**Background**

A small aircraft builder supplies border services, search teams and power-line operators. They need long, quiet watches over ground that has no runway. Multirotors land too soon, and ordinary fixed-wing drones need a launcher or a net. The product is a fixed-wing observation drone that takes off and lands vertically. The builder will make 40 a year.

**Goals**

- Carry 2.8 kg of payload, camera included.
- Cruise at 23 m/s and stay up for 3 hours with the 1 kg camera alone.
- Take off and land in winds up to 12 m/s.
- Survive touchdown at 1.5 m/s with full payload.
- Give the camera a steady picture, free of propeller vibration.
- Go together by hand in the field, with nothing more than a pocket key.

**Constraints**

- Take-off mass with full payload: 14 kg at most.
- Span: 2.8 m at most. Taken apart for transport, no piece longer than 1.5 m.
- Supply: 44.4 V nominal, to suit the chargers in use. Hover with full payload may draw 2.9 kW.
- Flight loads: turns and gusts up to 3.8 g.
- Environment: rain and dust to IP54. Surfaces parked in the sun reach 60 °C.
- Camera: an existing two-axis gimbal of 1 kg. Its round base is 123 mm across, with four M3 fixings on a 64 × 92 mm rectangle. It reaches 148 mm below its mounting face and must look down and to all sides.
- Safety: one person must be able to disable all propulsion from outside, with the hand clear of every propeller's sweep.

**Design reasoning**

**What the brief asks in newtons**

The mass budget is 12.2 kg with the 1 kg camera and 14.0 kg with full payload. Printed shells (decision 4) push the estimate to 16 kg, so I size drives and landing gear for 16 kg, or 157 N.

- Hover: 157 / 4 = 39 N per rotor.
- Half-wing at 3.8 g: 157 × 3.8 / 2 = 298 N.
- Touchdown: ½ × 16 × 1.5² = 18 J.

**1. Separate propellers for lift and cruise**

Four fixed rotors lift and one tail pusher drives.

Tilting rotors would save a motor. But a 16 × 8 inch lift propeller advances 0.203 m a turn, so it needs 6,800 rpm just to keep up with 23 m/s. That is more than its hover speed. A coarser pitch would spoil the hover, and the tilt joints would carry full lift. The 15 × 10 pusher advances 0.254 m a turn, or 26.7 m/s at 6,300 rpm.

| Drive | Needed | Motor gives |
|---|---|---|
| Lift, hover at 38 N | 0.85 N m at 6,600 rpm | 1.1 N m continuous |
| Lift, peak | 62 N, 1.4 N m at 8,440 rpm | 2.0 N m peak |
| Pusher, cruise | 13 N, 0.6 N m | 1.2 N m continuous |

Four rotors at 62 N give 248 N, 1.58 times the weight. At 240 rpm/V a drained 36 V battery still gives 8,640 rpm unloaded. That covers hover, but probably not the full peak, so the charge kept for landing has to be worked out. All five propellers are driven directly.

**2. Two removable booms and a V-tail on the fuselage**

A tail carried on the booms would tie them together across 796 mm and make one bulky piece to transport. With the V-tail on the fuselage, each boom is a separate piece under its wing. A ventral fin is the third ground contact.

Each boom is a nylon saddle with 32 × 1 mm 6061 tubes. The front rotor's lever to the saddle is 249 mm: 62 × 249 / 732 mm³ = 21 MPa in the plain tube, and a little more beside its keyway. Keys set the motors upright. Screws through aluminium sleeves clamp each motor, so no nylon creeps under the heads.

**3. Wings that slide on carbon tubes**

A one-piece wing breaks the 1.5 m transport limit. Each half slides on a 20 mm and a 10 mm carbon joiner.

Lift acts about 0.41 m outside the root: 298 × 0.41 = 122 N m. The 20 × 16 mm tube has a section modulus of 464 mm³, so it sees 263 MPa if it works alone. The weight of wing and boom should relieve that to some 85 N m. A load test must confirm it.

A tongue and a knurled M4 screw lock each wing and tail panel. Two knurled M5 screws hold each boom. An offset peg keeps a boom off the wrong wing.

**4. Printed shells over a plywood and carbon skeleton**

Moulded laminates would be lighter, but each of more than twenty shell shapes would need its own mould for 40 aircraft a year. Sintered PA12 needs none, and bosses, hatch seats and ducts come with the shell. The price is mass, and at some 2 kg over the limit it is too high for hull and wing.

Hull walls are 1.8 mm, wing skins 1.2 mm and tail skins 1 mm. Laser-cut birch frames and ribs take the point loads. Carbon strips carry wing bending.

Nylon grows far more than carbon. Over 40 K the 550 mm centre shell grows 550 × 1.1e-4 × 40 = 2.4 mm. The longerons are therefore fixed in the main and wing frames and sit in elastic glue in the tail frame. Wing skins lie in a 0.5 mm elastic glue line, with internal webs against buckling.

**5. A sprung landing bow ahead of the camera**

A rigid leg that stops the aircraft in 5 mm gives 1.5² / (2 × 0.005) = 225 m/s², or 23 g. I use one bar of 10 mm 7075-T6, about 34 N/mm per leg, with the feet 450 mm apart. Its bends have a radius of 88 mm, because a tighter one could crack so thick a bar.

While the rotors still carry the weight, 18 J takes 23 mm of stroke and 782 N per leg. At the bolt holes that is 782 × 200 / 375 mm³ = 417 MPa, against a yield of about 500. With the rotors stopped the weight adds 157 N × 25 mm = 4 J, and the leg sees 865 N and 461 MPa. An 8 mm bar would sink 37 mm there and pass yield, at some 530 MPa.

Without payload, at about 13.2 kg and with its rotors stopped, the aircraft feels 68 N/mm × 23 mm / 130 N = 12 g, which sets the battery's mounting. Its 4.5 kg then press with 530 N, 17 mm ahead of the nose frame. The frame takes 530 × 115 / 98 = 620 N, or 620 × 90 / 8 / 400 mm³ = 17 MPa in the birch under the tray.

**6. Battery in the nose, camera under the wing**

The rotors' centre lies about 446 mm behind the nose, and the balance point must stay near it. The 4.5 kg battery goes forward and the camera hangs at 432 mm. The estimated balance is 450 to 452 mm, to be checked by weighing.

The camera hangs on four 5 N/mm mounts: √(20,000 / 1) / 2π = 22 Hz, against 110 Hz from the rotors.

**7. Control surfaces on rods**

Ailerons move ±20° and ruddervators ±25°, each on a 3 mm carbon rod. At 30 m/s, with a hinge coefficient of 0.5, an aileron needs 551 Pa × 0.020 m² × 0.040 m × 0.5 = 0.22 N m. The servo gives 0.5 continuous and 1.0 peak through a 1:1 linkage. Reamed horn holes limit free play.

**8. Power, leads and stopping**

- A 12-cell, 25 Ah battery feeds a power board through a 200 A fuse. Current is limited to 178 A in transition.
- Heavy leads run beside the battery to the board and the wing roots. Plugs and floating sockets connect as wings, booms and tail panels slide home.
- Two 5 V regulators feed the autopilot, and either one keeps the enable line alive.
- The arming switch on the nose opens the enable line of all five controllers. It is reached from ahead, below the rotor discs and through the 390 mm gap between them.
- A fan draws filtered air from a belly scoop past computer and radio to meshed slots under the tail.

**Making**

- Shells, skins, pods, saddles and covers: sintered PA12, each under 600 mm long, hollows open for powder removal.
- Frames, ribs, deck and trays: laser-cut birch plywood, located by tabs and slots.
- Flat plates, horns and tongues: laser-cut aluminium; horns are reamed, tongues tapped and bevelled.
- Boom tubes and finned controller plates: sawn aluminium sections.
- Pusher mount, bushes and washer: turned aluminium.
- Landing bow: laser-cut, rolled, then its edges broken 0.3 mm, because nicks start cracks.
- Bought: motors, controllers, servos, propellers, battery, electronics, camera, carbon sections, connectors and screws.

**Assembly and service**

1. Bond the front three frames, longerons and trays into a chassis, slide it into the centre shell and add the tail frame from behind.
2. Bond on nose, scoop, tail and fin.
3. Fit fan, board and deck through the hatches, then pusher, bow and camera.
4. Build each wing's ribs on its spar, add skins, aileron and servo. Bond the booms and fit their controllers, motors and propellers.
5. In the field: joiners, both wings, booms, tail panels, battery, hatches.

The board comes out through the front hatch and the electronics deck through the rear one.

**Check against the brief**

None of the changes called for below is in the model yet: it still has nylon hull and wing skins and a single battery, and it lacks a mounting for the other 1.8 kg of payload.

- Payload 2.8 kg: **missed** for now. Lift suffices on paper, at 1.58 times the weight, but there are fixings for the camera only. The other 1.8 kg still needs a mounting, at or ahead of the camera; its room, its fixings and its effect on the balance must be worked out.
- Take-off mass 14 kg: **missed**, about 16 kg estimated. The nylon shells are the cause. Hull and wing skins must become moulded laminates, which costs moulds; the saving has to be worked out.
- Cruise at 23 m/s: to be tested. Stall at 16 kg is √(2 × 157 / (1.225 × 0.58 × 1.25)) = 19 m/s, a thin margin. At 14 kg it would be 17.6 m/s, so this too needs the lighter shells.
- 3 hours with the camera: **missed**. About 97 Wh goes to two minutes of hover, then (1,110 − 97) / 380 W = 160 minutes, with nothing in reserve. The 380 W is an estimate at 19 m/s, close to stall. At 23 m/s, 0.6 × 660 = 396 W at the shaft and 45 W for the electronics leave 1,013 / 441 W = 138 minutes at best. Three hours then take at least 3 × 441 + 97 = 1,420 Wh, some 1.3 kg more battery. A second pack of 1.8 kg, or 444 Wh, must fly in place of the payload that this flight leaves behind, and its seat and wiring have to be worked out. With drives at 86% even that gives (1,013 + 444) / (396 / 0.86 + 45) = 2.9 hours, so the lighter shells must save cruise power too.
- Hover at 2.9 kW: to be tested. Shaft power is 4 × 0.85 × 691 = 2.35 kW at 38 N a rotor, and about 5% more at the 39 N of 16 kg. With some 45 W for the electronics, the drives must reach 86%, which leaves little margin. At 14 kg about 71% would do, one more reason for lighter shells.
- Wind of 12 m/s: to be tested, once the rotors' yaw control against a side wind on fin and tail is worked out.
- Touchdown at 1.5 m/s: not shown, even on both feet. With the rotors stopped the stroke is about 25 mm and the stress, 865 × 200 / 375 = 461 MPa, stays only 8% under a typical yield. It reaches the minimum for such plate, about 460 MPa, before any notch at the holes. The bow must be wider there, or the aircraft lighter, before a drop test. The camera starts 41 mm above ground and sinks another 5 mm on its mounts, which leaves some 10 mm. The fin has no spring, and a tail-first landing is untested; its load, and that of a landing on one foot, must be calculated.
- 3.8 g: to be tested.
- Span: met, 2.5 m. Longest piece: met, the fuselage with propeller at 1.35 m.
- Field assembly with a pocket key: **missed** at the four lock screws. Their heads lie flush in 17 mm wells, out of the fingers' grip, and have only a slot for a coin. They need a hexagon socket, like the boom screws. The hatch screws take a 2 mm key.
- IP54 and 60 °C: to be tested, the skins in an oven first.
- Steady picture: to be tested. In cruise the pusher shakes at 105 Hz, of which 1 / ((105 / 22.5)² − 1) = 5% passes the mounts by calculation.
- Camera view: down is clear, but the landing legs, 85 mm ahead of its axis, stand in part of the forward view, and the fin hides a narrow strip behind. Missed there. Will the buyer accept turning the aircraft to see past them?
- Camera fit: met, with four M3 mounts on the given rectangle in a 138 mm well.
- Supply of 44.4 V: met, with 12 cells.
- Outside stop: met, with the switch about 148 mm inboard of the nearest disc and some 100 mm below it.
- 40 a year: no process needs dedicated moulds until the laminates come; not costed.

design.py (build123d, millimetres) builds the pieces and their assembly, and ends with product, the parts list, where each made piece names the folder of its shop programs. Its other words: bodies: what moves as one, the first standing still; joins: how the copies of a body hold; joints: a tree, each at 0 in the pose drawn; loops: pins that close a linkage; cables: drawn only; order: each copy with the way it comes from, and how far; show: about six seconds of the product at work; carries: the load of its use; yearly: how many are made in a year; spec: the ratings, loads, sizes and flows of such a product; drives: what moves each axis; tools: tool points with their payload; balances: it walks, flies, swims or balances. Part 1 of 4:

FILE: design.py
"""Fixed-wing VTOL observation drone: four lift rotors on two booms, a tail pusher, a V-tail and a ventral fin.

x runs aft from the nose, y along the right wing, z up. Of a pair, copy 1 is on the right and copy 2 on the left.
"""
import math
from functools import cache

from build123d import *


HULL_WALL, SKIN, TAIL_SKIN, FLAP_WALL = 1.8, 1.2, 1, 0.9
BOND, GLUE_LINE = 0.2, 0.15  # room for glue: across a hole, and between a shell and what it covers
PLY, THICK_PLY, BLOCK_PLY = 3, 6, 12  # birch plywood
SHEET = 2  # aluminium sheet
M2_CLEAR, M3_CLEAR, M4_CLEAR, M5_CLEAR = 2.4, 3.4, 4.5, 5.5
SLIDE, LEAD_IN = 0.3, 1.5  # play of what slides or turns in a sintered bore, and the flare of its mouth

# Fuselage
LENGTH, THRUST_Z = 1260, 218
HULL = [  # x, half width, bottom, top
    (0, 0, 203, 203), (10, 25, 178, 231), (40, 48, 161, 260), (90, 67, 151, 284), (160, 81, 142, 301),
    (250, 90, 133, 310), (360, 92, 125, 312), (490, 88, 122, 307), (630, 79, 127, 298), (780, 64, 145, 286),
    (930, 48, 166, 270), (1090, 35, 184, 254), (LENGTH, 25, THRUST_Z - 25, THRUST_Z + 25)]
NOSE_FRAME_X, MAIN_FRAME_X, WING_FRAME_X, TAIL_FRAME_X = 232, 330, 516, 880
LAP = 16  # nose and tail cone reach so far into the centre shell
FRONT_HATCH = dict(x=(54, 306), z=(240, 266), corners=(18, 6), screw=(294, 58), tongue=55, lift=(268, 1.5))  # screw: x, angle round the hull; lift: height, angle
REAR_HATCH = dict(x=(633, 843), z=(254, 244), corners=(12, 5), screw=(828, 60), tongue=30, lift=(276, 1.8))
SEAM, LIP, LIP_THICK, HATCH_BOSS, HATCH_PAD = 0.8, 6, 1.8, 4, 0.4
GASKET, GASKET_ROOM = (4, 3), 2  # the hatch's bosses meet the shell's when the foam is squeezed by a third
REBATE = HULL_WALL + GASKET_ROOM
GNSS_X, GNSS_D, GNSS_SEAT, GNSS_THICK = 566, 68, 297, 6
WHIP_X, WHIP_SEAT, WHIP_LEAN, WHIP_LENGTH = 937, 272, 12, 118
FLANK_ANTENNA = (806, 218)  # x, angle round the hull
PITOT, ARMING_SWITCH = (205, -25), (60, -35)  # x, angle round the hull; the switch is reached from ahead, clear of the rotors
SMA_D, SWITCH_D, PITOT_D, PITOT_STEM = 6.35, 12, 10, 6  # threads 1/4-36, M12 x 0.75 and M10 x 0.75
PAD_INSIDE, PAD_OUTSIDE, WHIP_PAD, PANEL_NUT = -3.5, 0.5, -6, 2  # faces that a fitting's nut and collar bear on
VENT_X, VENT_PITCH, VENT_Z, VENT_COUNT, VENT_SIZE = 1092, 13.5, 208, 4, (11, 5)
VENT_MESH, VENT_MESH_AT, VENT_PAD = (54, 17), (1112, -21), -3.4  # x, angle round the hull
INLET_X, INLET_SIZE, INLET_DEPTH, FILTER = 92, (34, 16), 7.5, 5  # the battery bay's vent under the nose
SCOOP = [(608, 27, 107, 150, 4), (630, 27, 107, 150, 4), (655, 26, 112, 152, 3.5), (680, 22, 125, 156, 3), (698, 15, 138, 160, 2.5)]  # x, half width, bottom, top, fullness
SCOOP_WALL, SCOOP_MOUTH, SCOOP_MOUTH_Z, SCOOP_ROOF = 1.5, (46, 15), 116.5, (124.5, 4)  # roof: height at the mouth, slope
SCOOP_PEG, SCOOP_PEG_AT, SCOOP_SLOT = (3, 5), (674, 9, 130), 4.5  # two pegs locate it on the belly, the right in a hole and the left in a slot
FAN, FAN_BORE, FAN_HOLES, FAN_FLANGE, FAN_SEAT, FAN_TILT = (50, 50, 15), 47, (40, 40), 3, (650, 0, 152), 30
MOTOR_GROMMET, LEAD_PITCH, GROMMET_D = (1232, -15), 3.5, 13  # x, angle round the hull
BELLY_DRAINS, DRAIN_PLUG = (224, 320, 509, 524, 892), (6, 2)  # at the foot of each bay, with a porous insert

# Chassis
LONGERON_Y, LONGERON_Z, LONGERON_D = 35, 210, 8
GLUE_POCKETS, GLUE_POCKET = 3, 6  # round each longeron in the tail frame; the lands between them centre it
TRAY_FRONT, TRAY_TOP, TRAY_WIDEST, TRAY_CORNER, TAB, TAB_Y = 104, 160, 264, 11, 16, 14
DECK_ENDS, DECK_WIDTH, POST_X, POST, POST_ENDS = (642, 821), 82, (648, 815), (10, 12), (-6, 11)  # the deck lifts out through the rear hatch
CRADLE_BARS, CRADLE_BAR, DECK_HOLE = (645, 826), (6, 3), 4
PLATE_Z, DECK_Z = LONGERON_Z - (LONGERON_D + PLY) / 2, LONGERON_Z + POST_ENDS[1] + PLY / 2
BATTERY, BATTERY_EDGE, BATTERY_STOP, PAD, PAD_Z = (200, 88, 122), 8, (10, 48), 12, (186, 271)
BATTERY_X = MAIN_FRAME_X - THICK_PLY / 2 - PAD - BATTERY[0] / 2
STRAP_X, STRAP_WIDTH, STRAP_THICK = (190, 272), 25, 1.5
SHELF_TOP, SHELF_Y, SHELF_TAB, SHELF_TAB_Y = 224, (47, 85), 12, (66, 74)  # beside the battery, in the hatch's opening; the front and the rear tab
QS8, QS8_AT, QS8_PITCH = (13, 27), (254, -63.5), 13  # housing of the QS8-S battery connector
XT90, XT90_X, XT90_Y, XT90_PITCH = (10.5, 22), (286, 254), 64, 11  # housing of the XT90 connectors of the right and the left boom
SOCKET_DEPTH, SOCKET_RISE, BATTERY_GRIP, BOOM_GRIP = 16, 2, 20, 14
HOLDER, HOLDER_SCREWS = (36, 34), 26
BOW_WIDTHS, BOW_THICK, BOW_TOP, BOW_FLAT, BOW_R, BOW_ANGLE, BOW_END = (28, 22, 10), 10, 126, 76, 88, 35, 25  # widths: middle, shoulder, tip
BOW_BREAK = 0.3  # its cut edges are broken by so much
BOW_X, BOW_BOLTS, BOW_PAD, FOOT_R = MAIN_FRAME_X + (THICK_PLY + BOW_WIDTHS[0]) / 2, 48, 3, 11
GUSSET_Y, GUSSET_TOP, GUSSET_TAB = (BOW_FLAT - THICK_PLY) / 2, 12, (165, 30)  # tab: height, length
GEAR_BLOCK_TOP = BOW_TOP + BOW_PAD + BLOCK_PLY
BOARD, BOARD_HOLES, BOARD_THICK, BOARD_CORNER, SPACER = (130, 84), (120, 50), 1.6, 3, 12
BOARD_PORTS = dict(battery=(-53, 0), right=(-22, 30), left=(-9, 30), cruise=(-15, 8), stop=(-51, -35), enable=(-39, -35),
                   radio=(52, 30), converter=(52, 10), autopilot=(52, -10), reserve=(52, -30))
BATTERY_PITCH, BATTERY_HOLE, OUTLET_PITCH, OUTLET_HOLE, SOCKET_PITCH = 14, 5, 12, 3.75, 11
AUTOPILOT, AUTOPILOT_X, AUTOPILOT_HOLES, DAMPER = (84, 42, 22), 686, (70, 50), 12  # 75 g on four mounts of 1.2 N/mm: 40 Hz
RECEIVER, CONVERTER, CONVERTER_Y = (40, 22, 10), (46, 24, 12), 27
RADIO, RADIO_X, RADIO_HOLES = (70, 48, 26), 784, (60, 38)
COMPUTER, COMPUTER_X, COMPUTER_HOLES, MODULE_GAP, MODULE_FIN = (90, 58, 26), 700, (80, 46), 8, 8
CRUISE_ESC, CRUISE_ESC_X, BELLY_PLATE, BELLY_SCREWS, BELLY_SEAT = (48, 30, 14), 790, (84, 40), (72, 26), 4
GIMBAL_X, GIMBAL_Z, GIMBAL_R, GIMBAL_BASE, GIMBAL_BOLTS, WELL_D, COLLAR_WALL = 432, 93, 52, 123, (64, 92), 138, 1.5
CAMERA_DAMPER, CAMERA_LEAD_X = 14, GIMBAL_X - 14  # 1 kg on four mounts of 5 N/mm: 22 Hz, against 110 Hz of the rotors
BOARD_X = GIMBAL_X  # its screws are reached round the camera's base, and it slides out through the main frame and the front hatch

# Wing: u runs aft from the root's leading edge, z up from the flat underside
SPAN, WING_AT, INCIDENCE, DIHEDRAL, WING_DROP = 2500, (348, 0, 255), 3, 0.6, 4
ROOT_Y, AILERON_Y, TIP_Y, BOOM_Y = 122, 625, 1132, 398
WING_LEAD, WING_TRAIL, WING_THICK = (0, 44), (275, 233), (35, 21.5)  # at the root, and where the tip begins
TRAILING_EDGE = 1.2
TIP_ROWS = [(TIP_Y, 0, 0, 0, 1), (1157, 1, 0.5, 0.5, 0.98), (1181, 7, 1, 3, 0.92), (1203, 21, 2, 8.5, 0.84), (1222, 44, 3, 17, 0.74),
            (1238, 73, 4, 27, 0.64), (SPAN / 2, 103, 4, 36.5, 0.58)]  # y, leading and trailing edge set back, rise, share of the thickness
TIP_ROOM_END = (1228, 61, -6, 22.3, 0.5)  # as TIP_ROWS
FAIRING_ROWS = [(44, -2, 16, 11), (62, 3, 13, 7.5), (78, 7, 9, 4), (92, 6, 4, 1.5), (106, 1.5, 1, 0.3), (ROOT_Y, 0, 0, 0)]  # y, longer ahead, longer behind, thicker all round
BREATHER, VENT_PLUG = (137, 1176), (4, 3)
JOINERS = [(101, 15.5, 20), (190, 11, 10)]  # u, height, diameter of the main and the rear tube
SLEEVE_WALL, SLEEVE_PLAY = 1, 0.1
SPAR_U, CAP = 82.5, (10, 2)
BOOM_RIB = 17
RIBS = [(ROOT_Y + 3, THICK_PLY), (260, PLY), (BOOM_Y - BOOM_RIB - PLY / 2, THICK_PLY), (BOOM_Y + BOOM_RIB, PLY),
        (AILERON_Y, 2 * THICK_PLY), (755, PLY), (940, PLY), (TIP_Y, THICK_PLY)]  # y, thickness
# Nylon grows more with warmth than carbon and wood: the skins lie in elastic polyurethane glue and have room at both ends
SKIN_BOND, SKIN_GAP = 0.5, 0.5
STAND_OFF, STAND_OFF_HEIGHT, STAND_OFF_AT = (12, 6), 0.4, (0.15, 0.55, 0.93)  # lands on ribs and skins set that glue line; shares of a rib's length
SKIN_LAP, NOSE_LIP, WEB, WEB_U = 8, (-0.12, -0.02, 0.17), 1, ((48, 115, 161, 207), (112, 156))  # lip: its foot, knee and edge, as t of the section; inner and outer webs
SPAR_ENDS, HALF_LAP = (ROOT_Y + THICK_PLY, TIP_Y - THICK_PLY / 2), 11
PLUG_U, PLUG_Z, PLUG = 135, 16, (36, 14, 14)  # power and signal connector at root and boom
PLUG_FLOAT, PLUG_NOSE, PLUG_WALL = 0.8, 6, 1.5
BOOM_KEY_AT, BOOM_KEY, BOOM_KEY_DEPTH = (181, 9), (4, 16), 7  # a peg on each boom's outboard side keeps it off the other wing
LOCK_U, LOCK_Z, LOCK_INSET, LOCK_GRIP, LOCK_HEAD = 71, 20, 12, 8.5, (16, 3.5)
TONGUE, TONGUE_NOSE, TONGUE_BEVEL = (20, 49, 6), 7, 30
BOOM_SCREWS, BUSH_D, BUSH_LENGTHS, BUSH_CHAMFER = (69, 200), 9, (31, 21.5), 0.4
THUMB_SCREWS, THUMB_HEAD = (40, 30), (13, 6)
GRILLE_U, GRILLE, GRILLE_FACES, MEMBRANE = 133, (44, 5), (-2.7, 0.3), 0.3

# Tail: x as on the fuselage, y along the panel from the fuselage's axis
TAIL_Z, TAIL_RISE, TAIL_ROOT, TAIL_FLAP_END, TAIL_THICKNESS = 215, 30, 66, 321, 0.10
TAIL_LEAD, TAIL_TRAIL = (1028, 1130), (1235, 1269)  # at the root, and where the ruddervator ends
TAIL_ROWS = [(TAIL_ROOT, 0), (120, 0), (175, 0), (230, 0), (275, 0), (313, 0.5), (340, 5), (359, 14), (371, 28), (378, 44), (381, 60)]  # y, leading edge set back
TAIL_ROOM_ROWS, TAIL_TIP_ROOM_ROWS = [(TAIL_ROOT + 2, 0), *TAIL_ROWS[1:5], (313, 1), (340, 6), (359, 15)], [(358, 18), (374, 37)]  # the panel's hollow, as TAIL_ROWS
STUB_ROWS = [(14, 6, 2, 3), (32, 4, 1, 1.5), (48, 1, 0, 0.3), (TAIL_ROOT, 0, 0, 0)]  # as FAIRING_ROWS
TAIL_LOCK, TAIL_BREATHER = (1094, -4), (1204, 346)
TAIL_ROD_X, TAIL_ROD_D, TAIL_ROD_ENDS, TAIL_PIN_X, PIN = 1115, 8, (16, 206), 1170, (4, 20)
TAIL_WEB, BRIDGE_FOOT, BRIDGE_SLOT, BRIDGE_SLOT_Z = 4, 220, (28, 8), 236  # a web bridges the cone from one rod's socket to the other; the servo leads pass its slot
TAIL_PIN, TAIL_PIN_OUT = (4, 40), 26  # it finds its hole before the tongue its slot
TAIL_PLUG_X, TAIL_PLUG = 1140, (18, 10, 10)
FIN_TIP, FIN_ROOT, FIN_LEAD, FIN_TRAIL, FIN_THICKNESS = 3, 204, (1183, 1028), (1251, 1231), 0.09  # edges at tip and root
FIN_ROD_X, FIN_ROD_D, FIN_ROD_ENDS, FIN_PIN = 1185, 6, (92, 212), (1100, 175)
FIN_ROWS = [(FIN_TIP, 26), (8, 17), (18, 9), (42, 2), (80, 0), (120, 0), (160, 0), (FIN_ROOT, 0)]  # height, leading edge set back
SKID_TAB = (1213, (20, 8), 40)  # x, length at foot and top, height

# Control surfaces turn on a rod
AILERON = dict(ends=((217, AILERON_Y, 6.2), (191, TIP_Y, 6.2)), radii=(6.2, 6.2), lugs=(95, 300), horn=62, servo=(0, 0), travel=20)
RUDDERVATOR = dict(ends=((1187, TAIL_ROOT + 5, 0), (1241, TAIL_FLAP_END, 0)), radii=(5.5, 3.5), lugs=(130,), horn=58, servo=(-2.1, -3), travel=25)
HINGE_ROD, HINGE_SEAT, COVE_GAP, END_GAP, LUG = 3, 8, 0.7, 2, 10
PUSHROD, HORN, CLEVIS, CLEVIS_WIDTH = 50, 16, 16, 5  # between the pins; arm and horn alike
HORN_BORE, PIN_HOLE = HINGE_ROD + 0.03, 2.03  # reamed: the surface has 0.3 degrees of free play
POWDER_WINDOW, POWDER_PITCH, FLAP_DRAIN = 14, 35, (18, 1.5)  # drain: behind the hinge, diameter
HORN_EYE, HORN_FOOT = 3.2, (11, 23, -1.5)  # radius round the hinge rod; the foot's front, rear and top
SERVO, SERVO_Y, SERVO_LUGS = (30, 35, 10), 20.5, 37
COVER, COVER_Y, COVER_THICK, COVER_SCREWS, COVER_INSERT, PILOT = 54, 18, SKIN, (46, 46), (3, 4), 1.7

# Booms: u as on the wing, z up from its underside. Pods
ROTOR_U, TUBE_Z, TUBE_D, TUBE_WALL, SPIGOT, SPIGOT_BORE = (-285, 480), -18, 32, 1, 30, 24
KEYWAY, KEY_PLAY = (5, 10), 0.1  # under each end of a tube; it sets the motors upright
SADDLE = [(-36, 16, -34, -2, 2), (-18, 16.3, -34, -1.5, 2), (4, 17.5, -35, 2, 2.3), (40, 21, -38, 5, 3), (90, 23, -40, 5, 3.6), (135, 23, -40, 5, 3.6),
          (180, 23, -40, 5, 3.6), (225, 21, -38, 4, 3), (260, 17.5, -35, 1.5, 2.3), (282, 16.3, -34, -1.5, 2), (300, 16, -34, -2, 2)]  # u, half width, bottom, top, fullness
SADDLE_WALL, SADDLE_FLOOR = 2.5, -36
ESC_PLATE, ESC_SCREWS, LIFT_ESC, ESC_PITCH = (162, 34), (150, 18), (58, 25, 11), 68
ESC_FINS, ESC_FIN = (-16.4, -13, -4.2, 0, 4.2, 13, 16.4), (1.2, 10)
POD = [(-39, 3, -5, -1, 2), (-37, 12, -9.5, 3, 2.2), (-32, 22, -13, 6, 2.5), (-22, 32, -15.5, 8, 2.8), (-10, 37.5, -16.5, 9, 3), (3, 39, -17, 10, 3),
       (18, 35.5, -17, 11.5, 2.8), (32, 27, -16.5, 13.5, 2.4), (45, 19.5, -16, 15.3, 2.1), (56, 16.5, -16, 16, 2), (66, 16, -16, 16, 2)]  # as SADDLE
POD_WALL, POD_WELL, POD_FLOOR, POD_SEAT, MOTOR_PLATE_D, BACKING_D = 2, 61, -10, -14, 44, 34
MOTOR_SLEEVE = (6, 3.2, POD_FLOOR - POD_SEAT)  # the motors' screws clamp these, and not the nylon
TUBE_ENDS = [(ROTOR_U[0] + POD[-1][0], SADDLE[0][0]), (SADDLE[-1][0], ROTOR_U[1] - POD[-1][0])]

# Drives
LIFT_MOTOR = dict(d=58, base=(44, 4), bell=(5, 25), cap=4, stack=(50, 8, 22), slots=24, poles=28, bearing=(6, 13, 5), bolts=(25, 3))
CRUISE_MOTOR = dict(d=50, base=(47, 8), bell=(9, 48), cap=6, stack=(41, 16, 40), slots=12, poles=14, bearing=(8, 16, 5), bolts=(30, 4))
BASE_SLOTS, BASE_SLOT = 8, (11, 6, 5)  # cooling air enters the cruise motor round its base
LIFT_HUB, PROP_SEAT, PROP_BOLTS, PROP_PILOT, CLAMP_D = (25, 4), 10, 12, 4, 21
LIFT_BLADE = [(7, 17, 0, 2.6), (15, 18, 2, 2.7), (27, 23, 8, 2.8), (45, 31, 15, 3), (70, 38, 17.5, 3), (105, 38, 16, 2.7), (140, 33, 13, 2.2), (172, 26, 10.5, 1.8), (193, 20, 9.5, 1.5), (203, 13, 9, 1.2)]  # radius, chord, angle, thickness
PUSHER_BLADE = [(10, 22, 0, 13), (28, 25, 16, 11), (50, 30, 27, 8), (78, 34, 26, 6.5), (110, 33, 20, 5.5), (142, 28, 16, 4.6), (170, 22, 13.5, 4), (190.5, 14, 12, 3.4)]
PUSHER_HUB, PUSHER_SHAFT, DRIVER, WASHER = (34, 16), 8, (22, 4), (26, 3)
PUSHER_BORE, WASHER_BORE, WASHER_CHAMFER = PUSHER_SHAFT + 0.05, PUSHER_SHAFT + 0.2, 1
BLADE_ANGLES, PUSHER_ANGLE = (48, 51, 51, -21), 5
MOUNT_FLANGE, MOUNT_SPIGOT, MOUNT_BORE, MOUNT_FLOOR, MOUNT_SCREW, MOUNT_CHAMFER = (50, 3), (44, 14), 38, 4, 8, 0.5
MOUNT_CENTRE, MOUNT_SEAT = 12, MOUNT_SPIGOT[0] / 2 + MOTOR_SLEEVE[2]

UP = (Align.CENTER, Align.CENTER, Align.MIN)
CUT = Mode.SUBTRACT
ALONG_X, ALONG_Y = Rot(0, 90, 0), Rot(-90, 0, 0)  # turn a piece's z that way
ACROSS = Plane.YZ.location  # stands a flat piece across the fuselage


# ---------------------------------------------------------------- places

def lerp(ends, values, at):
    return values[0] + (values[1] - values[0]) * (at - ends[0]) / (ends[1] - ends[0])


def corners(size, z=0, turn=Location()):
    return [Pos(i * size[0] / 2, j * size[1] / 2, z) * turn for i in (-1, 1) for j in (-1, 1)]


def circle_of(d, count, start=0, z=0, turn=Location()):
    return [Rot(0, 0, start + 360 * k / count) * Pos(d / 2, 0, z) * turn for k in range(count)]


def within(outer, inner):
    return [a * b for a in outer for b in inner]


def flipped(v):
    return Vector(v.X, -v.Y, v.Z)


FLIP, HALF_TURN = Rot(180, 0, 0), Rot(0, 0, 180)


def pair(place, turn=Location()):
    """A place on the right and its twin on the left. turn: FLIP for a flat piece, HALF_TURN for one that is even fore and aft."""
    plane = Plane(place)
    return [place, Plane(flipped(plane.origin), flipped(plane.x_dir), flipped(plane.z_dir)).location * turn]


HULL_CURVE = Edge.make_spline([row[1:] for row in HULL], parameters=[math.sqrt(row[0]) for row in HULL]).geom_adaptor()


def oval_point(x, half, bottom, top, fullness, angle):
    c, s = math.cos(math.radians(angle)), math.sin(math.radians(angle))
    r = (abs(c) ** fullness + abs(s) ** fullness) ** (-1 / fullness)
    return Vector(x, half * r * c, (top + bottom) / 2 + (top - bottom) / 2 * r * s)


def hull_point(x, angle, inset=0):
    """On the hull, or inset inside it; the angle runs from the right side over the top. Nose and tail are round, the shoulders between them full."""
    size, next_size = (Vector(HULL_CURVE.Value(math.sqrt(v))) for v in (x, x + 0.1))
    half, bottom, top = (v + way * inset * math.hypot(1, (w - v) / 0.1) for v, w, way in zip(size, next_size, (-1, 1, -1)))
    full = math.sin(math.pi / 2 * max(0, min(1, x / 160, (LENGTH - 30 - x) / 450))) ** 2
    return oval_point(x, half, bottom, top, 2 + full * (0.6 if angle % 360 < 180 else 0.3), angle)


def on_hull(x, angle):
    """A place on the hull, z outward and x aft."""
    point = hull_point(x, angle)
    aft, around = hull_point(x + 1, angle) - point, hull_point(x, angle + 0.5) - hull_point(x, angle - 0.5)
    return Plane(point, aft, around.cross(aft)).location


def hinge_of(flap):
    """A control surface's hinge: at its inner end, y along it, x aft."""
    inner, outer = map(Vector, flap["ends"])
    return Plane(inner, (outer - inner).cross(Vector(0, 0, 1)), (0, 0, 1)).location


def hinge_length(flap):
    return (Vector(flap["ends"][1]) - flap["ends"][0]).length


def horn_of(flap):
    return hinge_of(flap) * Pos(0, flap["horn"], 0) * Rot(0, flap["servo"][1], 0)


def servo_of(flap):
    """On the servo's shaft, in the plane of arm and horn; the two and the pushrod form a parallelogram."""
    drop, tilt = flap["servo"]
    return hinge_of(flap) * Pos(-math.sqrt(PUSHROD ** 2 - drop ** 2), flap["horn"], drop) * Rot(0, tilt, 0)


def pushrod_of(flap):
    start, end = ((place * Pos(0, 0, -HORN)).position for place in (servo_of(flap), horn_of(flap)))
    return Plane(start, end - start, (end - start).cross(Plane(hinge_of(flap)).y_dir)).location


WING = Pos(WING_AT) * Rot(0, INCIDENCE, 0)
PANEL = WING * Pos(0, 0, -WING_DROP) * Rot(DIHEDRAL, 0, 0)
BOOM = PANEL * Pos(0, BOOM_Y, 0)
TAIL = Pos(0, 0, TAIL_Z) * Rot(TAIL_RISE, 0, 0)
FIN = Rot(90, 0, 0)
JOINER_AXES = [WING * Pos(u, 0, z) * ALONG_Y for u, z, _ in JOINERS]
WING_LOCK, TAIL_LOCK_AT = Pos(LOCK_U, ROOT_Y - LOCK_INSET, LOCK_Z), Pos(TAIL_LOCK[0], TAIL_ROOT - LOCK_INSET, TAIL_LOCK[1])
ROOT_PLUG, TAIL_PLUG_AT = Pos(PLUG_U, ROOT_Y, PLUG_Z) * ALONG_Y, Pos(TAIL_PLUG_X, TAIL_ROOT, 0) * ALONG_Y
BOW = Pos(BOW_X, 0, BOW_TOP - BOW_THICK) * Rot(0, 0, 90)  # its x runs across the fuselage
BOW_HOLES = circle_of(BOW_BOLTS, 2)
BOW_SHOULDER = Pos(BOW_FLAT / 2, 0, -BOW_R) * Rot(0, BOW_ANGLE, 0) * Pos(0, 0, BOW_R + BOW_THICK / 2)  # where a leg runs straight, x along it
BOW_LEG = round(((BOW * BOW_SHOULDER).position.Z - FOOT_R) / math.sin(math.radians(BOW_ANGLE)), 1)
BOW_TIP = BOW_SHOULDER * Pos(BOW_LEG, 0, 0)
MOUNT = Pos(LENGTH, 0, THRUST_Z) * ALONG_X
MOUNT_SCREWS = circle_of(2 * MOUNT_SEAT, 4, 45, -MOUNT_SCREW, ALONG_X)
GIMBAL = Pos(GIMBAL_X, 0, GIMBAL_Z)
POSTS = [Pos(x, side * LONGERON_Y, LONGERON_Z) for x in POST_X for side in (1, -1)]
BELLY = on_hull(CRUISE_ESC_X, 270) * Pos(0, 0, -BELLY_SEAT) * FLIP  # the cruise controller's seat, z inward
INLET = on_hull(INLET_X, 270)
SCOOP_INLET = Pos(SCOOP[0][0], 0, SCOOP_MOUTH_Z) * ACROSS  # z aft
SCOOP_PEGS = pair(Pos(SCOOP_PEG_AT))
FAN_AT = Pos(FAN_SEAT) * Rot(0, FAN_TILT, 0)  # it blows along the fins of computer and radio
VENT_MESHES = pair(on_hull(*VENT_MESH_AT) * Pos(0, 0, VENT_PAD))


def hatch_screws(hatch):
    x, angle = hatch["screw"]
    return [on_hull(x, angle), on_hull(x, 180 - angle)]


# ---------------------------------------------------------------- lofted bodies

def ring_through(points):
    return Wire([Edge.make_spline(points, periodic=True, parameters=list(range(len(points) + 1)))])


AROUND = [270 + 11.25 * k for k in range(32)]


@cache
def hull(start, end, inset=0):
    count = max(6, round((math.sqrt(end) - math.sqrt(start)) * 1.1))
    stations = [lerp((0, count), (math.sqrt(start), math.sqrt(end)), k) ** 2 for k in range(count + 1)]
    return Solid.make_loft([ring_through([hull_point(x, angle, inset) for angle in AROUND]) for x in stations])


def pod_body(rows, inset=0):
    return Solid.make_loft([ring_through([oval_point(x, half - inset, bottom + inset, top - inset, fullness, angle) for angle in AROUND[::2]])
                            for x, half, bottom, top, fullness in rows])


def flat_bottomed(thickness):
    """The wing's section. t is the root of the chord's fraction, and negative on the underside."""
    def foil(t, chord):
        x = t * t
        if t < 0:
            return thickness * chord * 0.286 * max(0, 1 + 2 * t) ** 3
        return thickness * chord * (1 - x) * (0.286 + t * (1.716 + 1.35 * x - 0.52 * x * x)) + TRAILING_EDGE * x
    return foil


def naca(thickness):
    """A symmetric NACA four-digit section."""
    def foil(t, chord):
        x = t * t
        half = 5 * thickness * chord * (0.2969 * abs(t) - 0.126 * x - 0.3516 * x ** 2 + 0.2843 * x ** 3 - 0.1036 * x ** 4)
        return math.copysign(half + TRAILING_EDGE / 2 * x, t)
    return foil


def wing_station(y, share=1):
    """A station is: section, y, leading edge, trailing edge, rise."""
    lead, trail, thick = (lerp((ROOT_Y, TIP_Y), ends, y) for ends in (WING_LEAD, WING_TRAIL, WING_THICK))
    return flat_bottomed(share * thick / (trail - lead)), y, lead, trail, 0


def tail_station(y):
    return naca(TAIL_THICKNESS), y, lerp((TAIL_ROOT, TAIL_FLAP_END), TAIL_LEAD, y), lerp((TAIL_ROOT, TAIL_FLAP_END), TAIL_TRAIL, y), 0


def fin_station(y, back=0):
    lead, trail = (lerp((FIN_TIP, FIN_ROOT), ends, y) for ends in (FIN_LEAD, FIN_TRAIL))
    return naca(FIN_THICKNESS * (trail - lead) / (trail - lead - back)), y, lead + back, trail, 0


def trimmed(station, back=0, forward=0, rise=0):
    foil, y, lead, trail, _ = station
    return foil, y, lead + back, trail - forward, rise


def foil_point(station, t, inset=0):
    foil, y, lead, trail, rise = station
    ahead, here, behind = (Vector(lead + (trail - lead) * v * v, y, rise + foil(v, trail - lead)) for v in (t - 0.001, t, t + 0.001))
    along = (behind - ahead).normalized()
    return here + Vector(along.Z, 0, -along.X) * inset


def reach(station, x):
    return math.sqrt((x - station[2]) / (station[3] - station[2]))


def top_of(station, x):
    return foil_point(station, reach(station, x)).Z


def foil_points(station, inset=0, end=None):
    """Round the nose, from the underside to the top, as far back as x = end."""
    last = reach(station, end) if end else 1
    return [foil_point(station, last * k / 16, inset) for k in range(-16, 17)]


def foil_section(station, inset=0, end=None):
    points = foil_points(station, inset, end)
    return Wire([Edge.make_spline(points, parameters=list(range(len(points)))), Edge.make_line(points[-1], points[0])])


def foil_line(station, first, last, inset=0):
    """The section's curve from t = first to t = last."""
    return Edge.make_spline([foil_point(station, lerp((0, 16), (first, last), k), inset) for k in range(17)], parameters=list(range(17)))


def closed(*items):
    """A section of curves and corners, each joined to the next by a straight line."""
    ends = [(item @ 0, item @ 1) if isinstance(item, Edge) else (item, item) for item in items]
    edges = []
    for item, (_, end), (start, _) in zip(items, ends, ends[1:] + ends[:1]):
        edges += [item] * isinstance(item, Edge) + [Edge.make_line(end, start)]
    return Wire(edges)


def foil_body(stations, inset=0, end=lambda station: None):
    return Solid.make_loft([foil_section(station, inset, end(station)) for station in stations])


def hollow_to(fraction):
    return lambda station: lerp((0, 1), station[2:4], fraction)


def hinge_at(flap, y):
    """The hinge's centre and the radius of the surface's nose."""
    inner, outer = map(Vector, flap["ends"])
    return lerp((inner.Y, outer.Y), (inner, outer), y), lerp((inner.Y, outer.Y), flap["radii"], y)


def ahead_of_cove(flap, clear=0):
    def end(station):
        centre, r = hinge_at(flap, station[1])
        return centre.X - r - COVE_GAP - 1.3 * SKIN - clear
    return end


def fairing(station_at, rows, inset=0, end=lambda station: None):
    """The fuselage's blend into a wing or a tail panel."""
    stations = [(trimmed(station_at(y), -ahead, -behind), thicker) for y, ahead, behind, thicker in rows]
    return Solid.make_loft([foil_section(station, inset - thicker, end(station)) for station, thicker in stations])


def cove(flap, past=0):
    """What a control surface takes out of its wing or tail panel."""
    def section(y):
        centre, r = hinge_at(flap, y)
        lip = math.sqrt((r + COVE_GAP) ** 2 - (r - FLAP_WALL) ** 2)
        upper, lower = (centre + (-lip, 0, z) for z in (r - FLAP_WALL, FLAP_WALL - r))
        back = Wire.make_polygon([upper, upper + (0, 0, 20), upper + (90, 0, 20), lower + (90, 0, -20), lower + (0, 0, -20), lower], close=False)
        return Wire([Edge.make_three_point_arc(lower, centre - (r + COVE_GAP, 0, 0), upper), *back.edges()])
    return Solid.make_loft([section(flap["ends"][0][1] - past), section(flap["ends"][1][1] + past)])


def flap_body(flap, station_at, ends, inset=0):
    """A control surface: a nose that is round about the hinge, and the section behind it."""
    def section(y):
        station, (centre, r) = station_at(y), hinge_at(flap, y)
        last = reach(station, lerp((0, 1), (centre.X, station[3]), 0.7)) if inset else 1
        first = reach(station, centre.X + 1)
        upper, lower = ([foil_point(station, side * lerp((0, 4), (first, last), k), inset) for k in range(5)] for side in (1, -1))
        return Wire([Edge.make_three_point_arc(lower[0], centre - (r - inset, 0, 0), upper[0]), Edge.make_spline(upper),
                     Edge.make_line(upper[-1], lower[-1]), Edge.make_spline(lower[::-1])])
    return Solid.make_loft([section(y) for y in ends])


def blade_point(row, t, hand=1):
    """On a propeller blade that lies along x: t runs from -1 at the trailing edge, along the face and round the nose, to 1. hand 1 turns anticlockwise."""
    radius, chord, angle, thickness = row
    x = t * t
    up = thickness * (t * (1 - x) * 1.15 + 0.15 * t * x + 0.5 * x * (1 - x) - 0.12)
    return (Rot(hand * angle, 0, 0) * Pos(radius, hand * chord * (0.5 - x), up)).position


def blade(rows, hand=1):
    def section(row):
        points = [blade_point(row, k / 8, hand) for k in range(-8, 9)]
        return Wire([Edge.make_spline(points, parameters=list(range(len(points)))), Edge.make_line(points[-1], points[0])])
    return Solid.make_loft([section(row) for row in rows])


# ---------------------------------------------------------------- features

def pegs(places, d, start, end, mode=Mode.ADD):
    """Round stock along each place's z, from start to end."""
    with Locations(*[place * Pos(0, 0, start) for place in places]):
        Cylinder(d / 2, end - start, align=UP, mode=mode)


def bores(places, d, start, end):
    pegs(places, d, start, end, CUT)


def blocks(places, size, start, end, mode=Mode.ADD):
    with Locations(*[place * Pos(0, 0, start) for place in places]):
        Box(size[0], size[1], end - start, align=UP, mode=mode)


def pockets(places, size, start, end, play=0):
    blocks(places, (size[0] + play, size[1] + play), start, end, CUT)


HERE = [Location()]


def left_hand(piece):
    with BuildPart() as part:
        add(piece)
        mirror(about=Plane.XZ, mode=Mode.REPLACE)
    return part.part


@cache
def tube(d, bore, length):
    with BuildPart() as part:
        pegs(HERE, d, 0, length)
        if bore:
            bores(HERE, bore, 0, length)
    return part.part


def tongue_slot(locks, play, start, end):
    """Room for a root tongue; its top bears on the roof."""
    pockets([lock * Pos(0, (start + end) / 2, 0) for lock in locks], (TONGUE[0] + 2 * play, end - start), -TONGUE[2] / 2 - 2 * play, TONGUE[2] / 2)


def plug_seat(places, size):
    """A connector's pocket, from z = 0 down, with a shoulder to stop on and a way for its leads."""
    pockets(places, size, -size[2], 1, BOND)
    pockets(places, size, -size[2] - 3, 0, -3)


def lock_seat(locks):
    tongue_slot(locks, SLIDE, -TONGUE_NOSE - 1, LOCK_INSET + 1)
    with BuildSketch(mode=Mode.PRIVATE) as mouth:
        Rectangle(TONGUE[0] + 2 * SLIDE, TONGUE[2] + 2 * SLIDE)
    for lock in locks:
        extrude(lock * Pos(0, LOCK_INSET - LEAD_IN, -SLIDE) * ALONG_Y * mouth.sketch, LEAD_IN + 0.5, taper=-45, mode=CUT)
    bores(locks, M4_CLEAR, -TONGUE[2] / 2 - 2, 30)
    bores(locks, LOCK_HEAD[0] + 1, TONGUE[2] / 2 + LOCK_GRIP, 30)


def hinge_lugs(flap):
    lugs = [hinge_of(flap) * Pos(0, y, 0) * ALONG_Y for y in flap["lugs"]]
    pegs(lugs, HINGE_ROD + 2.4, -LUG / 2, LUG / 2)
    for lug in lugs:
        length = hinge_at(flap, lug.position.Y)[1] + COVE_GAP + 0.5
        blocks([lug * Pos(-length / 2, 0, 0)], (length, 3), -LUG / 2, LUG / 2)


def hinge_bore(flap, play, start=-HINGE_SEAT - 0.3):
    bores([hinge_of(flap) * ALONG_Y], HINGE_ROD + play, start, hinge_length(flap) + HINGE_SEAT + 0.3)


def cover_outline(play=0):
    with BuildSketch(mode=Mode.PRIVATE) as outline:
        with Locations((0, COVER_Y)):
            RectangleRounded(COVER + 2 * play, COVER + 2 * play, 4 + play)
    return outline.sketch


def servo_window():
    with BuildSketch(mode=Mode.PRIVATE) as outline:
        with Locations((0, COVER_Y)):
            RectangleRounded(SERVO[0] + 2, SERVO[1] + 8, 1)
        with Locations((0, SERVO_Y)):
            RectangleRounded(SERVO_LUGS + 8, 10, 2)
    return outline.sketch


COVER_HOLES = [Pos(0, COVER_Y, 0) * place for place in corners(COVER_SCREWS)]
SERVO_HOLES = [Pos(x, SERVO_Y, 0) for x in (-SERVO_LUGS / 2, SERVO_LUGS / 2)]
COVER_SEAT = -SERVO[2] / 2


def inlet_outline(grow=0):
    with BuildSketch(mode=Mode.PRIVATE) as outline:
        SlotOverall(INLET_SIZE[0] + 2 * grow, INLET_SIZE[1] + 2 * grow, rotation=90)
    return outline.sketch


def scoop_mouth(grow=0):
    with BuildSketch(mode=Mode.PRIVATE) as outline:
        RectangleRounded(SCOOP_MOUTH[0] + 2 * grow, SCOOP_MOUTH[1] + 2 * grow, 7 + grow)
    return outline.sketch


def hatch_outline(hatch, grow=0):
    """A hatch seen from the side, as a prism across the fuselage."""
    (front, rear), (low_front, low_rear) = hatch["x"], hatch["z"]
    with BuildPart(mode=Mode.PRIVATE) as prism:
        with BuildSketch(Plane.XZ) as side:
            Polygon((front - grow, low_front - grow), (rear + grow, low_rear - grow), (rear + grow, 340), (front - grow, 340), align=None)
            for x, radius in zip(hatch["x"], hatch["corners"]):
                fillet(side.vertices().sort_by_distance((x, 0))[0], max(radius + grow, 1))
        extrude(amount=120, both=True)
    return prism.part


def hatch_lip(hatch, span):
    """Stock for the lip round a hatch's opening."""
    with BuildPart(mode=Mode.PRIVATE) as lip:
        add(hatch_outline(hatch, LIP))
        add(hull(span[0] + 1, span[1] + 1, REBATE + LIP_THICK), mode=CUT)
    return lip.part


def hatch_opening(hatch, span):
    """Cuts the rebate and the opening, and adds the two bosses with their inserts' holes."""
    add(hatch_outline(hatch, SEAM) - hull(span[0] + 2, span[1] + 2, REBATE), mode=CUT)
    add(hatch_outline(hatch, -LIP), mode=CUT)
    screws = hatch_screws(hatch)
    blocks([place * Pos(8, 0, 0) for place in screws], (16, 8), -HATCH_BOSS - 4, -HATCH_BOSS - 0.5)
    pegs(screws, 9, -HATCH_BOSS - 8, -HATCH_BOSS)
    bores(screws, 11, -HATCH_BOSS, 5)
    bores(screws, 4, -HATCH_BOSS - 9, 0)


# ---------------------------------------------------------------- fuselage

NOSE_ROOM, CENTRE_ROOM, TAIL_ROOM = (6, MAIN_FRAME_X - 6), (MAIN_FRAME_X + LAP, TAIL_FRAME_X - LAP), (TAIL_FRAME_X + 6, LENGTH - MOUNT_SPIGOT[1] - 2)
NOSE, CENTRE, TAIL_CONE = (0.1, MAIN_FRAME_X), (MAIN_FRAME_X, TAIL_FRAME_X), (TAIL_FRAME_X, LENGTH)
FRONT_HATCH_SPAN, REAR_HATCH_SPAN = (30, MAIN_FRAME_X - 10), (610, TAIL_FRAME_X - 10)
FRONT_JOINT, REAR_JOINT = MAIN_FRAME_X + LAP / 2, TAIL_FRAME_X - LAP / 2
JOINT_SOCKET, JOINT_SPIGOT, JOINT_BORE = BOND, BOND + GLUE_LINE, BOND + GLUE_LINE + HULL_WALL  # how far each lies inside the hull's wall


def joint_prism(middle, inset, start, end):
    """A spigot or its socket: from x = start to end, with the hull's least section at the joint."""
    with BuildPart(mode=Mode.PRIVATE) as prism:
        extrude(Pos(start, 0, 0) * ACROSS * frame_outline(middle, LAP, inset), end - start, dir=(1, 0, 0))
    return prism.part


def gear_window(start):
    """The belly is open for the gear block, from the main frame to the camera's well."""
    pockets([Pos(start + 30, 0, 0)], (60, BOW_FLAT + 2 * GLUE_LINE), BOW_TOP - 10, GEAR_BLOCK_TOP)


def fitting(places, d):
    """A flat pad with a hole, for a switch or an aerial."""
    pegs(places, d + 6, PAD_INSIDE, PAD_OUTSIDE)
    bores(places, d + SLIDE, -8, 2)


def drains(span):
    bores([on_hull(x, 270) for x in BELLY_DRAINS if span[0] < x < span[1]], DRAIN_PLUG[0] + BOND, -3, 1)


@cache
def make_nose_shell():
    with BuildPart(mode=Mode.PRIVATE) as room:
        add(hull(*NOSE_ROOM, HULL_WALL))
        add(hatch_lip(FRONT_HATCH, FRONT_HATCH_SPAN), mode=CUT)
        extrude(INLET * inlet_outline(1.5), INLET_DEPTH, both=True, mode=CUT)
    with BuildPart() as part:
        add(hull(*NOSE))
        add(joint_prism(FRONT_JOINT, JOINT_SPIGOT, MAIN_FRAME_X - 2, MAIN_FRAME_X + LAP))
        add(room.part, mode=CUT)
        add(joint_prism(FRONT_JOINT, JOINT_BORE, NOSE_ROOM[1] - 1, MAIN_FRAME_X + LAP + 1), mode=CUT)
        gear_window(MAIN_FRAME_X + THICK_PLY / 2 - GLUE_LINE)
        hatch_opening(FRONT_HATCH, FRONT_HATCH_SPAN)
        fitting([on_hull(*PITOT)], PITOT_D)
        fitting([on_hull(*ARMING_SWITCH)], SWITCH_D)
        extrude(INLET * inlet_outline(), INLET_DEPTH + 1, both=True, mode=CUT)
        drains(NOSE)
    return part.part


@cache
def air_way():
    """From the scoop's mouth, past the filter's ledge, up to the fan."""
    with BuildPart(mode=Mode.PRIVATE) as hollow:
        add(pod_body(SCOOP, SCOOP_WALL))
        split(bisect_by=Plane(Pos(SCOOP[0][0], 0, SCOOP_ROOF[0]) * Rot(0, -SCOOP_ROOF[1], 0)), keep=Keep.BOTTOM)
        split(bisect_by=Plane(SCOOP_INLET).offset(FILTER + SCOOP_WALL))
    with BuildPart(mode=Mode.PRIVATE) as duct:
        pegs([FAN_AT], FAN_BORE, -60, 1)
        split(bisect_by=Plane.XY.offset(SCOOP_ROOF[0] - 1))
        split(bisect_by=Plane(SCOOP_INLET).offset(FILTER + 2 * SCOOP_WALL))
    with BuildPart(mode=Mode.PRIVATE) as way_in:
        extrude(SCOOP_INLET * scoop_mouth(), FILTER, both=True)
        extrude(SCOOP_INLET * scoop_mouth(-1.2), FILTER + SCOOP_WALL + 1)
        add([hollow.part, duct.part])
    return way_in.part


@cache
def make_centre_shell():
    with BuildPart(mode=Mode.PRIVATE) as stub_room:
        add(fairing(wing_station, [(y - 5, *rest) for y, *rest in FAIRING_ROWS], HULL_WALL, hollow_to(0.9)))
        pockets([WING_LOCK * Pos(0, 1, 0)], (TONGUE[0] + 4, 24), -30, 30)
        pockets([ROOT_PLUG], PLUG, -PLUG[2] - 1.5, 0, 3)
    stub, stub_room = PANEL * fairing(wing_station, FAIRING_ROWS), PANEL * stub_room.part
    with BuildPart(mode=Mode.PRIVATE) as room:
        add(hull(*CENTRE_ROOM, HULL_WALL))
        add(hatch_lip(REAR_HATCH, REAR_HATCH_SPAN), mode=CUT)
        bores([Pos(GNSS_X, 0, GNSS_SEAT)], GNSS_D + 4, -2.5, 20)
        pockets([BELLY], BELLY_PLATE, -10, 2, 4)
        bores(within([BELLY], corners(BELLY_SCREWS)), 7, 0, 9)
        bores([FAN_AT], FAN_BORE + 2 * SCOOP_WALL, -60, 0)
        bores(within([FAN_AT], corners(FAN_HOLES)), 9, -8, 0)
        add([stub_room, stub_room.mirror(Plane.XZ)])
    with BuildPart() as part:
        add(hull(*CENTRE))
        add([stub, stub.mirror(Plane.XZ)])
        add(room.part, mode=CUT)
        for middle in (FRONT_JOINT, REAR_JOINT):
            add(joint_prism(middle, JOINT_SOCKET, middle - LAP / 2 - 1, middle + LAP / 2 + 1), mode=CUT)
        add(air_way(), mode=CUT)
        bores(SCOOP_PEGS[:1], SCOOP_PEG[0] + BOND, 0, SCOOP_PEG[1])
        with BuildSketch(Plane(SCOOP_PEGS[1])):
            SlotOverall(SCOOP_SLOT, SCOOP_PEG[0] + BOND, rotation=90)
        extrude(amount=SCOOP_PEG[1], mode=CUT)
        bores(within([FAN_AT], corners(FAN_HOLES)), 2.3, -7.2, 1)
        hatch_opening(REAR_HATCH, REAR_HATCH_SPAN)
        for axis, (_, _, d) in zip(JOINER_AXES, JOINERS):
            bores([axis], d + 2 * SLEEVE_WALL + BOND, -ROOT_Y - 5, ROOT_Y + 5)
        lock_seat([pair(PANEL * WING_LOCK)[0]])
        lock_seat([pair(PANEL * WING_LOCK, HALF_TURN)[1]])
        plug_seat(pair(PANEL * ROOT_PLUG), PLUG)
        bores([Pos(GNSS_X, 0, GNSS_SEAT)], GNSS_D + 0.6, 0, 20)
        bores([Pos(GNSS_X, 0, GNSS_SEAT)], 10, -5, 0)
        bores([GIMBAL], WELL_D + 2 * COLLAR_WALL + 2 * BOND, 0, PLATE_Z - GIMBAL_Z)
        gear_window(MAIN_FRAME_X - 1)
        pockets([BELLY], BELLY_PLATE, -10, 0, 0.6)
        pockets([BELLY], (CRUISE_ESC[0] + 8, CRUISE_ESC[1] + 2), -1, 3)
        bores(within([BELLY], corners(BELLY_SCREWS)), 2.3, -1, 10)
        drains(CENTRE)
        fitting([on_hull(*FLANK_ANTENNA)], SMA_D)
    return part.part


@cache
def make_scoop():
    with BuildPart() as part:
        add(pod_body(SCOOP))
        add(hull(*CENTRE, -GLUE_LINE), mode=CUT)
        add(air_way(), mode=CUT)
        pegs(SCOOP_PEGS, SCOOP_PEG[0], 0, SCOOP_PEG[1])
    return part.part

@cache
def make_tail_shell():
    rod, pin = Pos(TAIL_ROD_X, 0, 0) * ALONG_Y, Pos(TAIL_PIN_X, 0, 0) * ALONG_Y
    fin_rod, fin_pin = Pos(FIN_ROD_X, 0, 0), Pos(FIN_PIN[0], 0, FIN_PIN[1])
    with BuildPart(mode=Mode.PRIVATE) as stub_room:
        add(fairing(tail_station, [(y - 4, *rest) for y, *rest in STUB_ROWS], 1.3, hollow_to(0.86)))
        pockets([TAIL_LOCK_AT * Pos(0, 1, 0)], (TONGUE[0] + 4, 24), -30, 30)
        bores([pin], TAIL_PIN[0] + 4, TAIL_ROOT - TAIL_PIN_OUT - 3, TAIL_ROOT)
        pockets([TAIL_PLUG_AT], TAIL_PLUG, -TAIL_PLUG[2] - 1.5, 0, 3)
    stub, stub_room = TAIL * fairing(tail_station, STUB_ROWS), TAIL * stub_room.part
    with BuildPart(mode=Mode.PRIVATE) as room:
        add(hull(*TAIL_ROOM, HULL_WALL))
        add([stub_room, stub_room.mirror(Plane.XZ)])
        bores(pair(TAIL * rod), TAIL_ROD_D + 4, TAIL_ROD_ENDS[0] - 3, TAIL_ROOT)
        pockets(pair(TAIL * rod), (TAIL_WEB, 30), TAIL_ROD_ENDS[0] + 12, TAIL_ROOT)
        with BuildSketch(Plane.YZ.offset(TAIL_ROD_X)):
            with Locations((0, BRIDGE_FOOT)):
                Rectangle(2 * TAIL_ROOT, TAIL_ROOT, align=(Align.CENTER, Align.MIN))
            windows((0, BRIDGE_SLOT_Z, *BRIDGE_SLOT))
        extrude(amount=TAIL_WEB / 2, both=True, mode=CUT)
        bores([Pos(WHIP_X, 0, WHIP_SEAT)], 14, WHIP_PAD, 0)
        bores([fin_rod], FIN_ROD_D + 5, FIN_ROD_ENDS[0], FIN_ROD_ENDS[1] + 2)
        bores([fin_pin], PIN[0] + 5, 0, PIN[1] + 2)
        pockets(VENT_MESHES, VENT_MESH, 0, 5, 1)
    with BuildPart() as part:
        add(hull(*TAIL_CONE))
        add(joint_prism(REAR_JOINT, JOINT_SPIGOT, TAIL_FRAME_X - LAP, TAIL_FRAME_X + 2))
        add([stub, stub.mirror(Plane.XZ)])
        pegs([Pos(WHIP_X, 0, WHIP_SEAT)], 26, -12, 0)
        add(room.part, mode=CUT)
        add(joint_prism(REAR_JOINT, JOINT_BORE, TAIL_FRAME_X - LAP - 1, TAIL_ROOM[0] + 1), mode=CUT)
        fitting([on_hull(*MOTOR_GROMMET)], GROMMET_D)
        bores([Pos(WHIP_X, 0, WHIP_SEAT)], SMA_D + SLIDE, -15, 0)
        bores([MOUNT], MOUNT_SPIGOT[0] + SLIDE, -MOUNT_SPIGOT[1] - 3, 1)
        bores(within([MOUNT], MOUNT_SCREWS), MOTOR_SLEEVE[0] + BOND, -6, 2)
        bores(pair(TAIL * rod), TAIL_ROD_D + SLIDE, TAIL_ROD_ENDS[0] - 1, TAIL_ROOT + 1)
        bores(pair(TAIL * pin), TAIL_PIN[0] + SLIDE, TAIL_ROOT - TAIL_PIN_OUT - 4, TAIL_ROOT + 1)
        with Locations(*pair(TAIL * pin * Pos(0, 0, TAIL_ROOT - LEAD_IN - 1))):
            Cone((TAIL_PIN[0] + SLIDE) / 2 - 1, (TAIL_PIN[0] + SLIDE) / 2 + LEAD_IN + 1, LEAD_IN + 2, align=UP, mode=CUT)
        lock_seat([pair(TAIL * TAIL_LOCK_AT)[0]])
        lock_seat([pair(TAIL * TAIL_LOCK_AT, HALF_TURN)[1]])
        plug_seat(pair(TAIL * TAIL_PLUG_AT), TAIL_PLUG)
        bores([fin_rod], FIN_ROD_D + BOND, *FIN_ROD_ENDS)
        bores([fin_pin], PIN[0] + BOND, 0, PIN[1])
        drains(TAIL_CONE)
        for side in (1, -1):
            with BuildSketch(Plane.XZ.offset(side * 22)):
                with Locations(*[(VENT_X + VENT_PITCH * k, VENT_Z) for k in range(VENT_COUNT)]):
                    SlotOverall(*VENT_SIZE, rotation=90)
            extrude(amount=side * 18, mode=CUT)
    return part.part


def hatch_cover(hatch, span):
    """Its slanted tongue draws it down under the lip at the front; two screws hold it at the rear."""
    lip_edge = Pos(hull_point(hatch["x"][0] + LIP, 90, REBATE + LIP_THICK)) * Rot(0, -hatch["tongue"], 0)
    with BuildPart(mode=Mode.PRIVATE) as tongue:
        blocks([lip_edge * Pos(6, 0, 0)], (22, 10), -4.4, -0.4)
        add(hull(*span, HULL_WALL / 2), mode=Mode.INTERSECT)
    with BuildPart() as part:
        add(hull(*span))
        add(hatch_outline(hatch), mode=Mode.INTERSECT)
        add(hull(span[0] + 2, span[1] - 2, HULL_WALL), mode=CUT)
        add(tongue.part)
        pegs(hatch_screws(hatch), 9, -HATCH_BOSS, HATCH_PAD)
        bores(hatch_screws(hatch), M3_CLEAR, -HATCH_BOSS, 1)
    return part.part


@cache
def make_front_hatch():
    return hatch_cover(FRONT_HATCH, FRONT_HATCH_SPAN)


@cache
def make_rear_hatch():
    return hatch_cover(REAR_HATCH, REAR_HATCH_SPAN)


def gasket(hatch, span):  # at its free thickness
    margin = (LIP - GASKET[0]) / 2
    with BuildPart() as part:
        add(hull(*span, REBATE - GASKET[1]))
        add(hatch_outline(hatch, -margin), mode=Mode.INTERSECT)
        add(hatch_outline(hatch, margin - LIP), mode=CUT)
        add(hull(span[0] + 2, span[1] + 2, REBATE), mode=CUT)
    return part.part


@cache
def make_front_gasket():
    return gasket(FRONT_HATCH, FRONT_HATCH_SPAN)


@cache
def make_rear_gasket():
    return gasket(REAR_HATCH, REAR_HATCH_SPAN)


@cache
def make_inlet_filter():  # open-cell foam against rain and dust
    with BuildPart() as part:
        extrude(inlet_outline(), FILTER)
    return part.part


@cache
def make_scoop_filter():  # open-cell foam against rain and dust
    with BuildPart() as part:
        extrude(scoop_mouth(), FILTER)
    return part.part


@cache
def make_vent_mesh():  # keeps rain and dust out behind the tail's slots
    with BuildPart() as part:
        blocks(HERE, VENT_MESH, -MEMBRANE, 0)
    return part.part


@cache
def make_belly_plate():  # cover and heat sink of the cruise controller
    with BuildPart() as part:
        with BuildSketch():
            RectangleRounded(*BELLY_PLATE, 2)
            holes(corners(BELLY_SCREWS), M3_CLEAR)
        extrude(amount=SHEET / 2, both=True)
    return part.part


@cache
def make_camera_collar():  # closes the belly round the camera
    with BuildPart() as part:
        pegs([GIMBAL], WELL_D + 2 * COLLAR_WALL, 0, PLATE_Z - PLY / 2 - GIMBAL_Z)
        bores([GIMBAL], WELL_D, 0, PLATE_Z - GIMBAL_Z)
        add(hull(*CENTRE, -1), mode=Mode.INTERSECT)
    return part.part


def frame_outline(x, thickness, gap=GLUE_LINE):
    faces = [[hull_point(x + side * thickness / 2, angle, HULL_WALL + gap) for angle in AROUND] for side in (-1, 1)]
    middle = (faces[0][0] + faces[0][16]) / 2
    points = [min(both, key=lambda p: math.hypot(p.Y, p.Z - middle.Z)) for both in zip(*faces)]
    return Face(ring_through([Vector(p.Y, p.Z) for p in points]))


def windows(*spots):
    """Rounded openings (x, y, length, width) in a flat piece."""
    for x, y, length, width in spots:
        with Locations((x, y)):
            RectangleRounded(length, width, min(min(length, width) / 2 - 0.5, 8), mode=CUT)


def slots(spots, length, width):
    with Locations(*spots):
        Rectangle(length, width, mode=CUT)


def holes(spots, d):
    with Locations(*spots):
        Circle(d / 2, mode=CUT)


def tab_slots(thickness, *heights):
    """A tab bears on its slot's floor; in a thick frame the slot is higher, for the laser's sake."""
    high = max(PLY + BOND, 0.75 * thickness)
    slots([(y, z + (high - PLY - BOND) / 2) for y in (-TAB_Y, TAB_Y) for z in heights], TAB + BOND, high)


def tabs(x, length):
    with Locations((x, -TAB_Y), (x, TAB_Y)):
        Rectangle(length, TAB)


LONGERON_HOLES = [(y, LONGERON_Z) for y in (-LONGERON_Y, LONGERON_Y)]
TRAY_GAP = BATTERY[1] + 2
HOLDER_HOLES = circle_of(HOLDER_SCREWS, 2)
SHELF_Z = SHELF_TOP - THICK_PLY / 2
TEE_NUT, GEAR_NUT = (4.2, 10, 1, PLY), (6.5, 15, 1.2, 8)  # barrel, flange, the flange's thickness, the barrel's length


def shelf_slots(y):
    slots([(side * y, SHELF_Z) for side in (1, -1)], SHELF_TAB + BOND, THICK_PLY + BOND)


@cache
def make_nose_frame():
    with BuildPart() as part:
        with BuildSketch():
            add(frame_outline(NOSE_FRAME_X, THICK_PLY))
            with Locations((0, TRAY_TOP - PLY + 100)):
                RectangleRounded(TRAY_GAP, 200, TRAY_CORNER, mode=CUT)
            slots([(0, SHELF_TOP + THICK_PLY + 100)], 200, 200)
            shelf_slots(SHELF_TAB_Y[0])
        extrude(amount=THICK_PLY / 2, both=True)
    return part.part


@cache
def make_main_frame():
    with BuildPart() as part:
        with BuildSketch():
            add(frame_outline(FRONT_JOINT, LAP, JOINT_BORE + GLUE_LINE))
            holes(LONGERON_HOLES, LONGERON_D + BOND)
            tab_slots(THICK_PLY, TRAY_TOP - PLY / 2, PLATE_Z)
            slots([(side * GUSSET_Y, GUSSET_TAB[0]) for side in (1, -1)], THICK_PLY + BOND, GUSSET_TAB[1] + BOND)
            shelf_slots(SHELF_TAB_Y[1])
            windows((0, 239, BOARD[1] + 4, 38), (0, 243, 136, 28))  # the board passes here, and its leads lie at the sides
            windows((0, 292, 56, 12), (62, 192, 24, 26), (-62, 192, 24, 26))
        extrude(amount=THICK_PLY / 2, both=True)
    return part.part


@cache
def make_wing_frame():
    with BuildPart() as part:
        with BuildSketch():
            add(frame_outline(WING_FRAME_X, PLY))
            holes(LONGERON_HOLES, LONGERON_D + BOND)
            tab_slots(PLY, PLATE_Z)
            windows((0, 252, 112, 60), (0, 222, 40, 24), (0, 168, 84, 50), (-60, 197, 20, 30), (60, 197, 20, 30))
        extrude(amount=PLY / 2, both=True)
    return part.part


@cache
def make_tail_frame():
    with BuildPart() as part:
        with BuildSketch():
            add(frame_outline(REAR_JOINT, LAP, JOINT_BORE + GLUE_LINE))
            holes(LONGERON_HOLES, LONGERON_D + BOND)
            holes(within([Pos(spot) for spot in LONGERON_HOLES], circle_of(LONGERON_D, GLUE_POCKETS, 90)), GLUE_POCKET)
            windows((0, 217, 48, 84))
        extrude(amount=THICK_PLY / 2, both=True)
    return part.part


def hull_half_width(x, z):
    """Inside the hull, below its widest line."""
    points = [hull_point(x, 270 + k, HULL_WALL + 2 * BOND) for k in range(91)]
    low, high = next((a, b) for a, b in zip(points, points[1:]) if b.Z >= z)
    return lerp((low.Z, high.Z), (low.Y, high.Y), z)


@cache
def make_battery_tray():  # its rear end is parallel, for the nose's spigot to pass
    rear, neck = MAIN_FRAME_X - THICK_PLY / 2, TRAY_GAP / 2 - TRAY_CORNER
    edge = [(x, hull_half_width(x, TRAY_TOP - PLY)) for x in (lerp((0, 8), (TRAY_FRONT, TRAY_WIDEST), k) for k in range(9))]
    with BuildPart() as part:
        with BuildSketch():
            with BuildLine():
                Spline(*edge)
                Polyline(edge[-1], (rear, edge[-1][1]), (rear, 0))
                Line((TRAY_FRONT, 0), edge[0])
                mirror(about=Plane.XZ)
            make_face()
            tabs(MAIN_FRAME_X, THICK_PLY)
            slots([(NOSE_FRAME_X, side * (neck + 20)) for side in (1, -1)], THICK_PLY + BOND, 40)
            slots([(x, side * (BATTERY[1] / 2 + 1)) for x in STRAP_X for side in (1, -1)], STRAP_WIDTH + 2, 3)
            windows(*[(x, y, length, 22) for x, length in ((150, 34), (304, 24)) for y in (-16, 16)])
        extrude(amount=PLY / 2, both=True)
    return part.part
